**Background**

Machinists and fitters pick up the diameter of a bore or the width of a groove by feel and carry it to a steel rule or micrometer. For this they need an inside caliper: a hand tool with two hinged legs, outturned feet and a screw adjuster, but no scale. It will be sold as a general workshop tool, 20,000 a year.

**Goals**

- Measure bores and grooves from 25 to 150 mm.
- Reach 160 mm below the mouth of a bore, with the adjuster still outside.
- Move the feet no more than 5 mm for one turn of the adjuster, and cover the whole range in 40 turns or fewer.
- Hold the setting without a separate lock and without slack.
- Let the user squeeze the legs together to leave a recess; on release they return to the setting.
- Push the legs outward with at least 2 N at mid-length, at every setting.
- Touch the work at one point on each foot, at every setting.

**Constraints**

- Length at most 310 mm, to fit a toolbox drawer; mass at most 150 g.
- Users force the adjuster against both ends of its travel with two fingers, about 0.35 N m. Nothing may bend or strip.
- Duty: some 20 measurements a day, each with a squeeze of up to 20 mm over the feet.
- The feet rub on steel and cast iron.
- Environment: cutting oil, swarf and sweaty hands. The tool is wiped with oil after use.

---

**What the brief comes down to**

The range needs 125 mm of movement over the feet. At 5 mm a turn that takes at least 25 turns, and 40 are allowed. Three loads matter: the outward push that keeps the adjuster free of slack, the hand squeeze, and the forced adjuster. On an M5 thread, 0.35 N m gives about 0.35 / (0.2 × 0.005) = 350 N.

**Where the opening force comes from**

1. *A bow over the joint, not a coil on the screw.* The posts that carry the screw stand 3.5 mm apart, face to face, when shut and 31 mm apart when open. A coil between them would have to close to 3.5 mm and still push at 31 mm. A C-shaped bow above the pivot leaves the screw clear. It squeezes the heads of the legs together 2.75 mm above the pivot, which drives the feet apart.

2. *Legs that rock on a spool, not a pinned lap joint.* Lapped legs put the feet 2.8 mm out of plane unless each leg is joggled, and a joggled leg can't have both faces ground flat in one pass. Here each leg has an arc of 3 mm radius in its inner edge, seated on the 5.9 mm waist of a brass spool. The bow holds the joint together. Both legs lie in one plane, and one blank, turned over, serves both sides.

3. *Bow size.* The band is spring steel, 1.2 mm thick, 31 mm across and 15.5 mm wide at the crown. It is formed 5 mm narrower than it sits. At an estimated 24 N/mm it presses with 120 N shut. The notches come 2.7 mm closer as the feet open, which leaves 2.3 mm of preload and 55 N. Some must remain, or the spool would drop out. Formed only 3.9 mm narrower, the bow would keep 29 N and push the legs with 1.3 N at mid-length, short of the 2 N asked. Shut, the crown carries 120 × 23.65 / (15.5 × 1.2² / 6) = 760 MPa, against a yield of about 1500. It has no hole: the edge of a 3 mm one would see an estimated 1700 MPa.

**Where the screw crosses the legs**

4. *46 mm below the pivot.* The feet touch 246.5 mm below the pivot, so an M5 × 0.8 screw gives 0.8 × 246.5 / 46 = 4.3 mm a turn, rising to 4.4 mm at full opening. At 35 mm it would be 5.6 mm, too coarse. At 60 mm it would be 3.3 mm, about 38 turns for the 125 mm range and close to the limit, and 14 mm of reach would be lost.

5. *Posts that swivel.* Each leg turns up to 18 degrees while the screw stays square to the centreline, so fixed posts would bind. Their 4.47 mm shanks turn in 4.5 mm reamed holes. Each shank is 0.08 mm longer than the leg is thick, so the riveted washer can't clamp the leg; tolerances leave 0.05 to 0.11 mm.

6. *Screw fast at one end, nut on the other side.* The screw is locked in the anchor post and slides through a 5.2 mm hole in the guide post. The nut pushes that post through a loose collar, which gives it a flat ring to turn on. A squeeze slides the guide post away from the collar, and the bow brings it back. The screw's length adds up with the legs parallel: 4.1 in the anchor, 4 between posts, 8 guide post, 6 collar, 11.5 nut, 27.4 travel and 3 in the ball make 64 mm.

7. *No lock.* The lead angle is atan(0.8 / (π × 4.5)) = 3.2 degrees, well below the friction angle of oiled brass. The bow loads one flank of the thread with 7 to 9 N, which takes up the slack.

**Legs stiff enough to feel with**

8. *9.5 × 2.8 mm in C45 steel.* With 1 N on the foot, a leg bends about 0.07 mm below the post, before the taper is counted. A 5 mm wide leg would bend seven times as much. Two legs weigh 90 g; 4 mm thick they would weigh 129 g and take the tool past 150 g.

9. *Heads cut at a slope.* The heads swing toward each other as the feet open. A square head of the same height would cross the centreline by more than 2 mm at full opening.

10. *Feet.* The leg tapers over its last 60 mm and turns outward. The tip is crowned to a sphere of 3 mm radius, so the contact stays a single point as the leg tilts. The foot is hardened against wear.

**Making 20,000 a year**

- Legs: blanked from 3 mm strip, edges and tip coined, hole reamed, foot hardened, both faces ground to 2.8 ± 0.01 mm. The finished tip is narrower than the strip is thick, so it is blanked fatter and shaved.
- Bow: blanked along the grain from annealed strip, curled over a mandrel, hardened, tempered and blackened. Plating could embrittle it.
- Spool, collar, nut and ball: turned from free-cutting C360 brass.
- Posts: turned from C260 brass, ductile enough to rivet, then cross-drilled in a jig; the anchor is tapped blind.
- Screw: C260 wire with one rolled thread from end to end.
- Bought: two ISO 7089 M3 washers per tool.

**Assembly, with the bow slack**

1. Put each post through its leg, add the washer and rivet the tail.
2. Run the nut onto the screw, fix the ball with locking compound, and slide the collar on from the other end.
3. Lay down the left leg with the spool in its seat and one end of the bow in its notch.
4. Hook in the right leg 65 degrees open. The notches are then about 0.9 mm closer together than the free bow's ends; at 60 degrees it would be only 0.2 mm.
5. Lever the legs shut, which spreads the bow, and hold them.
6. Put locking compound in the anchor post, pass the screw through the guide post and drive it home by its ball.
7. Run the full travel and oil.

**Check against the brief**

- Range 25 to 150 mm: met, 20.5 to 172 mm. In a 25 mm bore the legs clear the wall by about 1 mm a side.
- Reach 160 mm: met, 183 mm from the nut's lower edge to the contact at full opening, more when shut.
- 5 mm a turn, 40 turns: met, 4.4 mm at worst and 35 turns.
- Holds without lock or slack: met along the screw, by the lead angle and the loaded flank, while a foot is pushed in with less than 120 × 2.7 / 246.5 = 1.3 N shut, or 55 × 5.75 / 232 = 1.4 N at full opening. A harder push lifts the guide post off the collar.
- Squeeze and return: met; the guide post is free on the screw. The bow returns it with at least 7 N, of which friction on the screw takes about a quarter (2 × 0.15 × 6.4 / 8 = 0.24). In a 25 mm bore only 4.5 mm of squeeze is left before the legs meet.
- 2 N at mid-length: not shown yet. Friction left out, shut it is 120 × 2.7 / 125 = 2.6 N; open it is 55 × 5.75 / 125 = 2.5 N. Friction on the spool alone takes about 120 × 0.15 × 2.95 / 125 = 0.4 N shut. The push, friction included, must be measured, and the bow formed narrower if it falls short. The price is that the legs are harder to squeeze than with a weaker bow.
- One-point contact: met at both ends of travel, and between them, as the contact only moves 18 degrees round the 3 mm crown.
- Length and mass: met, 275 mm and about 133 g.
- Forced adjuster: to be tested open, not met as drawn shut. Open, the ball's thread sees only 350 / (π × 4.5 × 3 / 2) = 17 MPa, but the locking compound at both ends of the screw must hold against 0.35 N m of unscrewing. Shut, the necks of the posts could reach 264 MPa, where annealed C260 yields below 150, and the collar, which touches the round guide post along two lines only 0.65 mm long, will dent it, at about 1100 MPa. The legs could reach about 400 MPa beside the post hole if they met only at the heels; they bow together and meet higher up, which lowers this, but normalised C45 yields at about 340. Before release the posts need flats for the collar and for a sleeve on the screw that stops them before the heels meet; this spares necks and legs.
- Duty: to be tested. A 20 mm squeeze changes the bow's spread by under 0.5 mm, about 76 MPa in the crown. Strokes over the whole range swing the crown between 350 and 760 MPa; how many of them the bow bears, the test must show.
- Wear of the feet: to be tested.
- Environment: to be tested. The legs are bare steel and depend on the oil.

Still open: the spool's flanges guide about 9 mm of each leg, so 0.03 mm of play lets a tip wander 0.8 mm sideways, and 1.5 mm at the limits of tolerance. Tips 3 mm out of line falsify a 25 mm setting, where the centres of their crowns are 19 mm apart, by 3² / (2 × 19) = 0.24 mm. The groove must fit the leg more closely, or the flanges grow and the bow's prongs be shortened to clear them.

design.py (build123d, millimetres) builds the pieces and their assembly, and ends with product, the parts list, where each made piece names the folder of its shop programs. Its other words: bodies: what moves as one, the first standing still; joins: how the copies of a body hold; joints: a tree, each at 0 in the pose drawn; holds_by: the pair that keeps a setting, or hand, or load; stops: copies that meet at the end of a range; loops: pins that close a linkage; springs: their two ends; order: each copy with the way it comes from, and how far; show: about six seconds of the product at work; stands: false if it is held, hung or bolted down; set: formed after fitting; yearly: how many are made in a year; spec: the ratings, loads, sizes and flows of such a product; turn: leaves its place by turning; tolerances: datums, sizes and fits that matter, by piece.

FILE: design.py
"""Spring-joint inside caliper, 250 mm. The pivot is the z axis, the legs point to -y, the screw to +x."""
from math import asin, atan2, cos, degrees, hypot, radians, sin, tan

from build123d import *


# Leg, measured from the pivot
LEG_L, LEG_W, LEG_GAP = 248, 9.5, 2.5
STRIP_T, LEG_T = 3, 2.8  # both faces are ground, to 0.01
INNER = LEG_GAP / 2
OUTER = INNER + LEG_W
CORNER_R, TIP_R = 1.25, 0.6
EDGE_R, RUN_OUT = 1.2, 0.02  # the rounding stands off the faces a little, so that it leaves no step
HORN_Y, HORN_ANGLE = 0.5, 34
TAPER_Y, TAPER_ANGLE, TAPER_R = 189, 7, 20
HEEL_Y, HEEL_ANGLE, HEEL_R = 235.5, 38, 16
INSTEP_ANGLE, INSTEP_R = 31, 12
INSTEP_X = OUTER - (HEEL_Y - TAPER_Y) * tan(radians(TAPER_ANGLE))
TOE_R, TOE_X, TOE_Y = 3, 8.6, 246.5  # the tip is crowned to a sphere, so that it touches a bore in one point at any opening
SEAT_D, SEAT_LIP_R = 6, 0.6  # arc in the inner edge that rocks on the spool
NOTCH_R, NOTCH_ANGLE, SHOULDER_R = 1, 50, 0.4  # the bow's notch: a round root, a ramp above, a square shoulder below
POST_X, POST_Y = INNER + LEG_W / 2, 46
POST_HOLE = 4.5  # reamed H7
PLAY = 0.03  # of a leg between the spool's flanges, and of a post's shank in its hole
END_PLAY = 0.08  # of a post along its axis, so that the riveted washer never clamps the leg

# Bow spring, as fitted: its oval is a curl on each side of a short flat crown
BOW_R, BOW_T, BOW_Y, CROWN_L = 14, 1.2, 13, 3
BOW_W, BOW_END_W = 15.5, 9
BOW_ANGLE, NECK_L = 137, 1.3  # each side is curled so far, then runs straight to the root of the fork
FORK_W, FORK_R, PRONG_L, PRONG_R = LEG_T + 0.1, 0.15, 3, 1
# It squeezes with 120 N shut and 55 N open. Shut, the crown bears 760 MPa and yields at 1500; the edge of a hole would see 1700
BOW_FREE = 10.5  # degrees that each side is curled further than it sits: its gap is 5 narrower when free
BOW_IN, BOW_MID = BOW_R - BOW_T, BOW_R - BOW_T / 2
CURL = radians(BOW_ANGLE)
BEAR_X = CROWN_L / 2 + BOW_IN * sin(CURL) + NECK_L * cos(CURL)  # where the root of a fork presses on its leg
BEAR_Y = BOW_Y + BOW_IN * cos(CURL) - NECK_L * sin(CURL)

# Fulcrum spool
FLANGE_D, FLANGE_T, FLANGE_CHAMFER = 12, 1.5, 0.2
WAIST_D, GROOVE_W = SEAT_D - 0.1, LEG_T + PLAY  # the bow takes up the waist's play

# Adjusting screw, ISO metric M5 x 0.8 from end to end
THREAD_D, PITCH, SCREW_L, SCREW_CHAMFER = 5, 0.8, 64, 0.4
TAP_LEAD = 1.5 * PITCH  # in a blind hole the tap goes so far past the screw, and the drill past the tap
CLEAR_D = 5.2
DRILL_POINT = 140

# Posts
POST_D, POST_H, POST_CHAMFER = 8, 10, 0.4
CROSS_Z = POST_H / 2
SHANK_D, SHANK_L = POST_HOLE - PLAY, LEG_T + END_PLAY  # swivels in the leg; its step holds the washer off it
UNDERCUT, UNDERCUT_L = 0.2, 0.6  # at the root of the shank, so that the shoulder lies flat on the leg
TAIL_D, HEAD_D, HEAD_H = 3, 4.5, 1.2  # the tail is orbitally riveted over the washer
WASHER_BORE, WASHER_D, WASHER_T = 3.2, 7, 0.5  # ISO 7089 M3
ANCHOR_GRIP = 4.1  # depth of the screw in the anchor post's blind hole

# Thrust collar
COLLAR_L, COLLAR_D, NOSE_D, COLLAR_CHAMFER = 6, 8, 6.5, 0.2

# Thumb nut
NUT_L, NUT_D, BACK_D = 11.5, 14, 7
FLARE_L, FLARE_D, FLARE_R = 6.5, 12.5, 9
RIM_W, RIM_CHAMFER = 3.7, 0.4
KNURLS, KNURL_ANGLE, KNURL_DEPTH = 44, 30, 0.25  # diamond knurl, DIN 82 RGE 1

# End ball
BALL_D, BALL_FLAT = 8, 2.8  # from the centre to the mouth
BALL_GRIP = 3  # depth of the screw in its blind hole

# Places
MID_Z = BOW_W / 2
FACE_Z = MID_Z + LEG_T / 2
SCREW_Z = FACE_Z + CROSS_Z
SCREW_X = -POST_X + POST_D / 2 - ANCHOR_GRIP
COLLAR_X = POST_X + POST_D / 2
NUT_X = COLLAR_X + COLLAR_L
MOUTH_X = SCREW_X + SCREW_L - BALL_GRIP
BALL_X = MOUTH_X + BALL_FLAT
WASHER_Z = FACE_Z - SHANK_L - WASHER_T


def slope(angle):
    return tan(radians(angle))


def leg_outline(tip_stock=0):
    """The right leg; turned over, it is the left one. The blank has stock on the flanks of its tip."""
    foot = LEG_L - HEEL_Y
    notch = Vector(BEAR_X + NOTCH_R - NOTCH_R / slope((90 - NOTCH_ANGLE) / 2), BEAR_Y - NOTCH_R)  # where its flanks meet
    corners = [  # x, y, radius
        (INNER, HORN_Y, CORNER_R),
        (INNER, -HEEL_Y, HEEL_R),
        (INNER + foot * slope(HEEL_ANGLE) - tip_stock / cos(radians(HEEL_ANGLE)), -LEG_L, TIP_R + tip_stock),
        (INSTEP_X + foot * slope(INSTEP_ANGLE) + tip_stock / cos(radians(INSTEP_ANGLE)), -LEG_L, TIP_R + tip_stock),
        (INSTEP_X, -HEEL_Y, INSTEP_R),
        (OUTER, -TAPER_Y, TAPER_R),
        (OUTER, notch.Y, SHOULDER_R),
        (notch.X, notch.Y, NOTCH_R),
        (OUTER, notch.Y + (OUTER - notch.X) / slope(NOTCH_ANGLE), CORNER_R),
        (OUTER, HORN_Y + LEG_W / slope(HORN_ANGLE), CORNER_R),
    ]
    with BuildSketch() as outline:
        Polygon(*[(x, y) for x, y, _ in corners], align=None)
        for x, y, radius in corners:
            fillet(outline.vertices().sort_by_distance((x, y, 0))[0], radius)
        Circle(SEAT_D / 2, mode=Mode.SUBTRACT)
        fillet(outline.vertices().sort_by_distance((0, 0, 0))[:2], SEAT_LIP_R)
    return outline.sketch


def leg_spine():
    """The inner edge, from beyond the horn round the heel to beyond the tip."""
    top, foot = HORN_Y + LEG_W / slope(HORN_ANGLE), LEG_L + LEG_T - HEEL_Y
    with BuildLine() as spine:
        FilletPolyline((INNER, top), (INNER, -HEEL_Y), (INNER + foot * slope(HEEL_ANGLE), -HEEL_Y - foot), radius=HEEL_R)
    return spine.wire()


def leg_body(thickness):
    """The long edges and the heel are rounded and the tip is crowned; taper, instep, seat and notch have square edges."""
    spine, outline = leg_spine(), leg_outline()
    with BuildPart() as round_toe:
        Cylinder(2 * TOE_R, 2 * TOE_R, align=(Align.CENTER, Align.CENTER, Align.MIN))
        Sphere(TOE_R, mode=Mode.SUBTRACT)
    with BuildPart() as leg:
        extrude(outline, amount=thickness / 2, both=True)
        with BuildSketch(Plane.XZ.offset(-(spine @ 0).Y)):
            with Locations((POST_X, 0)):
                RectangleRounded(LEG_W + 2 * RUN_OUT, thickness + 2 * RUN_OUT, EDGE_R)
        sweep(path=spine, mode=Mode.INTERSECT)
        with Locations(Plane((TOE_X, -TOE_Y, 0), z_dir=(slope(INSTEP_ANGLE), -1, 0))):
            add(round_toe, mode=Mode.SUBTRACT)
    return leg.part


def make_leg():
    body = leg_body(LEG_T)
    with BuildPart() as leg:
        add(body)
        with Locations((POST_X, -POST_Y)):
            Hole(POST_HOLE / 2)
    return leg.part


def bow_width(y):
    """The band narrows evenly from its crown down to its ends; y is measured from its centre."""
    end = BOW_MID * cos(CURL) - (NECK_L + PRONG_L) * sin(CURL)
    return BOW_END_W + (BOW_W - BOW_END_W) * (y - end) / (BOW_R - end)


def make_bow():
    """The band lies round the z axis, its crown toward +y; its straight ends straddle the legs."""
    with BuildPart() as bow:
        with BuildSketch():
            with BuildLine():
                curl = CenterArc((CROWN_L / 2, 0), BOW_MID, 90, -BOW_ANGLE)
                Line((0, BOW_MID), curl @ 0)
                PolarLine(curl @ 1, NECK_L + PRONG_L, direction=curl % 1)
            trace(line_width=BOW_T)
        extrude(amount=BOW_W, both=True)
        with BuildSketch(Plane.YZ):
            low = bow_width(-BOW_R) / 2
            Polygon((-BOW_R, -low), (BOW_R, -BOW_W / 2), (BOW_R, BOW_W / 2), (-BOW_R, low), align=None)
        extrude(amount=2 * BOW_R, mode=Mode.INTERSECT)
        end = bow.faces().sort_by(Axis.Y)[0]
        fillet(end.edges().sort_by(SortBy.LENGTH)[:2], PRONG_R)
        with BuildSketch(Plane(curl @ 1 + (curl % 1) * NECK_L, x_dir=curl % 1, z_dir=curl @ 1 - curl.arc_center)):
            RectangleRounded(2 * PRONG_L, FORK_W, FORK_R, align=(Align.MIN, Align.CENTER))
        extrude(amount=BOW_T, both=True, mode=Mode.SUBTRACT)
        mirror(about=Plane.YZ)
    return bow.part


def make_spool():
    with BuildPart() as spool:
        Cylinder(FLANGE_D / 2, GROOVE_W + 2 * FLANGE_T)
        chamfer(spool.edges().filter_by(GeomType.CIRCLE), FLANGE_CHAMFER)
        with BuildSketch():
            Circle(FLANGE_D / 2)
            Circle(WAIST_D / 2, mode=Mode.SUBTRACT)
        extrude(amount=GROOVE_W / 2, both=True, mode=Mode.SUBTRACT)
    return spool.part


def post_body(tail):
    """A post standing on its shoulder; with a tail, as it is before riveting."""
    body, shank, neck, under = POST_D / 2, SHANK_D / 2, SHANK_D / 2 - UNDERCUT, SHANK_L + WASHER_T
    with BuildPart() as post:
        with BuildSketch(Plane.XZ):
            Polygon((0, POST_H), (0, -under - tail), (TAIL_D / 2, -under - tail), (TAIL_D / 2, -SHANK_L), (shank, -SHANK_L),
                    (shank, -UNDERCUT_L), (neck, -UNDERCUT_L / 2), (neck, 0), (body, 0), (body, POST_H), align=None)
        revolve(axis=Axis.Z)
        chamfer(post.edges().sort_by(Axis.Z)[-1], POST_CHAMFER)
        if not tail:
            with BuildSketch(Plane.XZ):
                with BuildLine():
                    dome = TangentArc((0, -under - HEAD_H), (HEAD_D / 2, -under), tangent=(1, 0))
                    Polyline(dome @ 1, (0, -under), dome @ 0)
                make_face()
            revolve(axis=Axis.Z)
    return post.part


def blind_depths(grip):
    """How deep a blind hole is tapped and drilled, if the screw goes in so far."""
    return grip + TAP_LEAD, grip + 2 * TAP_LEAD


def tapped_hole(grip):
    """A blind hole for the screw from the origin down, ending in the drill's point."""
    core, (tapped, drilled) = (THREAD_D - PITCH) / 2, blind_depths(grip)
    with BuildPart() as hole:
        with BuildSketch(Plane.XZ):
            Polygon((0, 0), (0, -drilled - core / slope(DRILL_POINT / 2)), (core, -drilled),
                    (core, -tapped), (THREAD_D / 2, -tapped), (THREAD_D / 2, 0), align=None)
        revolve(axis=Axis.Z)
    return hole.part


def make_anchor_post(tail=0):
    body, hole = post_body(tail), tapped_hole(ANCHOR_GRIP)
    with BuildPart() as post:
        add(body)
        with Locations(Plane((POST_D / 2, 0, CROSS_Z), z_dir=(1, 0, 0))):
            add(hole, mode=Mode.SUBTRACT)
    return post.part


def make_guide_post(tail=0):
    body = post_body(tail)
    with BuildPart() as post:
        add(body)
        with Locations(Plane((0, 0, CROSS_Z), z_dir=(1, 0, 0))):
            Hole(CLEAR_D / 2)
    return post.part


def make_washer():
    with BuildPart() as washer:
        with BuildSketch():
            Circle(WASHER_D / 2)
            Circle(WASHER_BORE / 2, mode=Mode.SUBTRACT)
        extrude(amount=WASHER_T)
    return washer.part


def make_screw():
    with BuildPart() as screw:
        with BuildSketch():
            Circle(THREAD_D / 2)
        extrude(amount=SCREW_L)
        chamfer(screw.edges().filter_by(GeomType.CIRCLE), SCREW_CHAMFER)
    return screw.part


def make_collar():
    with BuildPart() as collar:
        with BuildSketch(Plane.XZ):
            Polygon((0, 0), (NOSE_D / 2, 0), (COLLAR_D / 2, COLLAR_L - COLLAR_CHAMFER),
                    (COLLAR_D / 2 - COLLAR_CHAMFER, COLLAR_L), (0, COLLAR_L), align=None)
        revolve(axis=Axis.Z)
        Hole(CLEAR_D / 2)
    return collar.part


def nut_flare():
    return RadiusArc((COLLAR_D / 2, 0), (FLARE_D / 2, FLARE_L), FLARE_R)


def make_nut():
    """A bell with a low cone for its back; the rim is diamond knurled between its chamfers."""
    flare, rim, rim_end, flank = nut_flare(), NUT_D / 2, FLARE_L + RIM_W, hypot(KNURL_DEPTH, KNURL_DEPTH)
    with BuildPart() as nut:
        with BuildSketch(Plane.XZ):
            with BuildLine():
                add(flare)
                Polyline(flare @ 1, (rim - RIM_CHAMFER, FLARE_L), (rim, FLARE_L + RIM_CHAMFER), (rim, rim_end - RIM_CHAMFER),
                         (rim - RIM_CHAMFER, rim_end), (BACK_D / 2, NUT_L), (0, NUT_L), (0, 0), flare @ 0)
            make_face()
        revolve(axis=Axis.Z)
        Hole(THREAD_D / 2)
        for lean in KNURL_ANGLE, -KNURL_ANGLE:
            with Locations((0, 0, FLARE_L + RIM_W / 2)), PolarLocations(rim, KNURLS), Locations(Rot(lean, 0, 0)):
                Box(flank, flank, RIM_W + 1, rotation=(0, 0, 45), mode=Mode.SUBTRACT)
    return nut.part


def make_ball():
    hole = tapped_hole(BALL_GRIP)
    with BuildPart() as ball:
        Sphere(BALL_D / 2)
        mouth = Plane.XY.offset(BALL_FLAT)
        split(bisect_by=mouth, keep=Keep.BOTTOM)
        with Locations(mouth):
            add(hole, mode=Mode.SUBTRACT)
    return ball.part


if __name__ == "__main__":
    leg, washer = make_leg(), make_washer()
    assembly = Compound(children=[
        Location((0, 0, MID_Z), (0, 180, 0)) * leg,  # Leg-1
        Location((0, 0, MID_Z)) * leg,  # Leg-2
        Location((0, 0, MID_Z)) * make_spool(),  # Fulcrum spool-1
        Location((0, BOW_Y, MID_Z)) * make_bow(),  # Bow spring-1
        Location((-POST_X, -POST_Y, FACE_Z)) * make_anchor_post(),  # Anchor post-1
        Location((POST_X, -POST_Y, FACE_Z)) * make_guide_post(),  # Guide post-1
        *[Location((x, -POST_Y, WASHER_Z)) * washer for x in (-POST_X, POST_X)],  # Rivet washer
        Location((SCREW_X, -POST_Y, SCREW_Z), (0, 90, 0)) * make_screw(),  # Adjusting screw-1
        Location((COLLAR_X, -POST_Y, SCREW_Z), (0, 90, 0)) * make_collar(),  # Thrust collar-1
        Location((NUT_X, -POST_Y, SCREW_Z), (0, 90, 0)) * make_nut(),  # Thumb nut-1
        Location((BALL_X, -POST_Y, SCREW_Z), (0, -90, 0)) * make_ball(),  # End ball-1
    ])

# Degrees of the nut: from the heels touching (21 mm over the tips) until it meets the ball (172 mm)
SHUT = -round(LEG_GAP * POST_Y / (HEEL_Y - HEEL_R * slope(HEEL_ANGLE / 2)) / PITCH * 360)
OPEN = round((MOUTH_X - NUT_X - NUT_L) / PITCH * 360)


def spread(turn):
    """Degrees between the legs when the nut has turned so far."""
    half = asin((POST_X + turn * PITCH / 360 / 2) / hypot(POST_X, POST_Y)) - atan2(POST_X, POST_Y)
    return round(2 * degrees(half), 2)


def thread(male, start, end):
    return {"male": male, "d": THREAD_D, "pitch": PITCH, "from": start, "to": end}


def gauged(face, within, *datums):
    """A face that is held to plus or minus so much from the first datum; each face is given by a point on it."""
    return {"datums": list(datums), "features": [{"at": face, "place": within}]}


product = {
    "name": "Spring-joint inside caliper, 250 mm",
    "yearly": 20000,
    "pieces": {
        "Leg": {"folder": "leg", "material": "steel C45", "finish": "steel"},
        # The bow's strip is formed annealed and hardened afterwards
        "Bow spring": {"folder": "bow_spring", "material": "spring steel", "finish": "blackened steel"},
        "Fulcrum spool": {"folder": "fulcrum_spool", "material": "brass C360", "finish": "brass"},
        "Anchor post": {"folder": "anchor_post", "material": "brass C260", "finish": "brass", "set": True,
                        "threads": [thread(False, [POST_D / 2, 0, CROSS_Z], [POST_D / 2 - ANCHOR_GRIP - TAP_LEAD, 0, CROSS_Z])]},
        "Guide post": {"folder": "guide_post", "material": "brass C260", "finish": "brass", "set": True},
        "Rivet washer": {"bought": "ISO7089 M3"},
        "Adjusting screw": {"folder": "adjusting_screw", "material": "brass C260", "finish": "brass",
                            "threads": [thread(True, [0, 0, 0], [0, 0, SCREW_L])]},
        "Thrust collar": {"folder": "thrust_collar", "material": "brass C360", "finish": "brass"},
        "Thumb nut": {"folder": "thumb_nut", "material": "brass C360", "finish": "brass",
                      "threads": [thread(False, [0, 0, 0], [0, 0, NUT_L])]},
        "End ball": {"folder": "end_ball", "material": "brass C360", "finish": "brass",
                     "threads": [thread(False, [0, 0, BALL_FLAT], [0, 0, BALL_FLAT - BALL_GRIP - TAP_LEAD])]},
    },
    # The leg's thickness, and the groove and shanks that must stay free on it
    "tolerances": {
        "Leg": gauged([POST_X, 0, LEG_T / 2], 0.01, [POST_X, 0, -LEG_T / 2]),
        "Fulcrum spool": gauged([FLANGE_D / 3, 0, GROOVE_W / 2], 0.015, [FLANGE_D / 3, 0, -GROOVE_W / 2]),
        **{post: gauged([(TAIL_D + SHANK_D) / 4, 0, -SHANK_L], 0.02, [POST_D / 3, 0, 0], [SHANK_D / 2, 0, -SHANK_L / 2])
           for post in ("Anchor post", "Guide post")},
    },
    "bodies": {
        # The spool is fast to neither leg, and the bow sits in both
        "left leg": ["Leg-1", "Fulcrum spool-1", "Bow spring-1"],
        "right leg": ["Leg-2"],
        "screw": ["Anchor post-1", "Rivet washer-1", "Adjusting screw-1", "End ball-1"],
        # The collar is loose on the screw, and only the bow's force keeps the post against it
        "guide": ["Guide post-1", "Rivet washer-2", "Thrust collar-1"],
        "nut": ["Thumb nut-1"],
    },
    "joins": [
        # The bow's ends spring into the notches, 1.5 deep, and rock there between ramp and shoulder
        ["Bow spring-1", "Leg-1", "snap"], ["Bow spring-1", "Leg-2", "snap"],
        ["Anchor post-1", "Rivet washer-1", "stake"], ["Guide post-1", "Rivet washer-2", "stake"],
        # Like a stud, the screw is driven to the end of both blind threads; locking compound keeps it there
        ["Adjusting screw-1", "Anchor post-1", "glue"], ["End ball-1", "Adjusting screw-1", "glue"],
    ],
    "joints": [
        # The bow keeps the self-locking thread loaded with 7 to 9 N through post and collar, so the setting stays
        {"name": "nut", "type": "screw", "on": "screw", "moves": "nut", "at": [NUT_X, -POST_Y, SCREW_Z],
         "axis": [1, 0, 0], "pitch": PITCH, "range": [SHUT, OPEN], "holds_by": ["Thumb nut-1", "Thrust collar-1"]},
        # The nut only rubs on the collar. At any setting a hand can squeeze the legs shut: the guide post
        # then slides down the screw, away from the collar, and the bow brings it back
        {"name": "thrust", "type": "hinge", "on": "nut", "moves": "guide", "at": [NUT_X, -POST_Y, SCREW_Z], "axis": [1, 0, 0]},
        {"name": "pivot", "type": "hinge", "on": "left leg", "moves": "right leg", "at": [0, 0, MID_Z], "axis": [0, 0, 1],
         "range": [spread(SHUT), spread(OPEN)]},
        {"name": "swivel", "type": "hinge", "on": "left leg", "moves": "screw", "at": [-POST_X, -POST_Y, FACE_Z],
         "axis": [0, 0, 1], "range": [spread(SHUT) / 2, spread(OPEN) / 2]},
    ],
    "loops": [{"between": ["guide", "right leg"], "at": [POST_X, -POST_Y, FACE_Z], "axis": [0, 0, 1]}],
    # The bow's ends don't turn with the legs: they come 2.7 mm closer as the legs open, and it relaxes
    "springs": [{"copy": "Bow spring-1", "from": ["left leg", [-BEAR_X, BEAR_Y, MID_Z]],
                 "to": ["right leg", [BEAR_X, BEAR_Y, MID_Z]]}],
    "stops": [{"joint": "nut", "at": OPEN, "between": ["Thumb nut-1", "End ball-1"]},
              {"joint": "nut", "at": SHUT, "between": ["Leg-1", "Leg-2"]}],
    "order": [
        {"group": "left", "steps": [{"put": ["Leg-1"]}, {"put": ["Anchor post-1"], "from": [0, 0, 1], "travel": 15},
                                    {"put": ["Rivet washer-1"], "from": [0, 0, -1], "travel": 5}]},
        {"group": "right", "steps": [{"put": ["Leg-2"]}, {"put": ["Guide post-1"], "from": [0, 0, 1], "travel": 15},
                                     {"put": ["Rivet washer-2"], "from": [0, 0, -1], "travel": 5}]},
        # Nut and ball are turned on along their threads
        {"group": "adjuster", "steps": [{"put": ["Adjusting screw-1"]}, {"put": ["Thumb nut-1"], "from": [1, 0, 0], "travel": 50},
                                        {"put": ["End ball-1"], "from": [1, 0, 0], "travel": 10},
                                        {"put": ["Thrust collar-1"], "from": [-1, 0, 0], "travel": 30}]},
        {"put": ["@left"]},
        {"put": ["Fulcrum spool-1"], "from": [1, 0, 0], "travel": 20},
        {"put": ["Bow spring-1"], "from": [0, 1, 0], "travel": 20},
        # The right leg is hooked in wide open, where the bow is slack, and is the lever that spreads it
        {"put": ["@right"], "turn": {"at": [0, 0, MID_Z], "axis": [0, 0, 1], "angle": 65}, "from": [3, 1, 0], "travel": 30},
        # With compound in the anchor post's hole, the screw is driven home by its ball, held in a padded collet
        {"put": ["@adjuster"], "from": [1, 0, 0], "travel": 25},
    ],
    "show": [{"move": {"nut": OPEN}, "seconds": 3.5}, {"move": {"nut": 0}, "seconds": 3}],
    "stands": False,  # it is held in the hand
    "spec": {"size": [275, None, None], "work": [{"drive": "nut", "by": "finger", "out": "pivot", "travel": 35}],
             "loads": [{"joint": "nut", "newton_metres": 0.35}]},  # two fingers' full torque against a stop
}
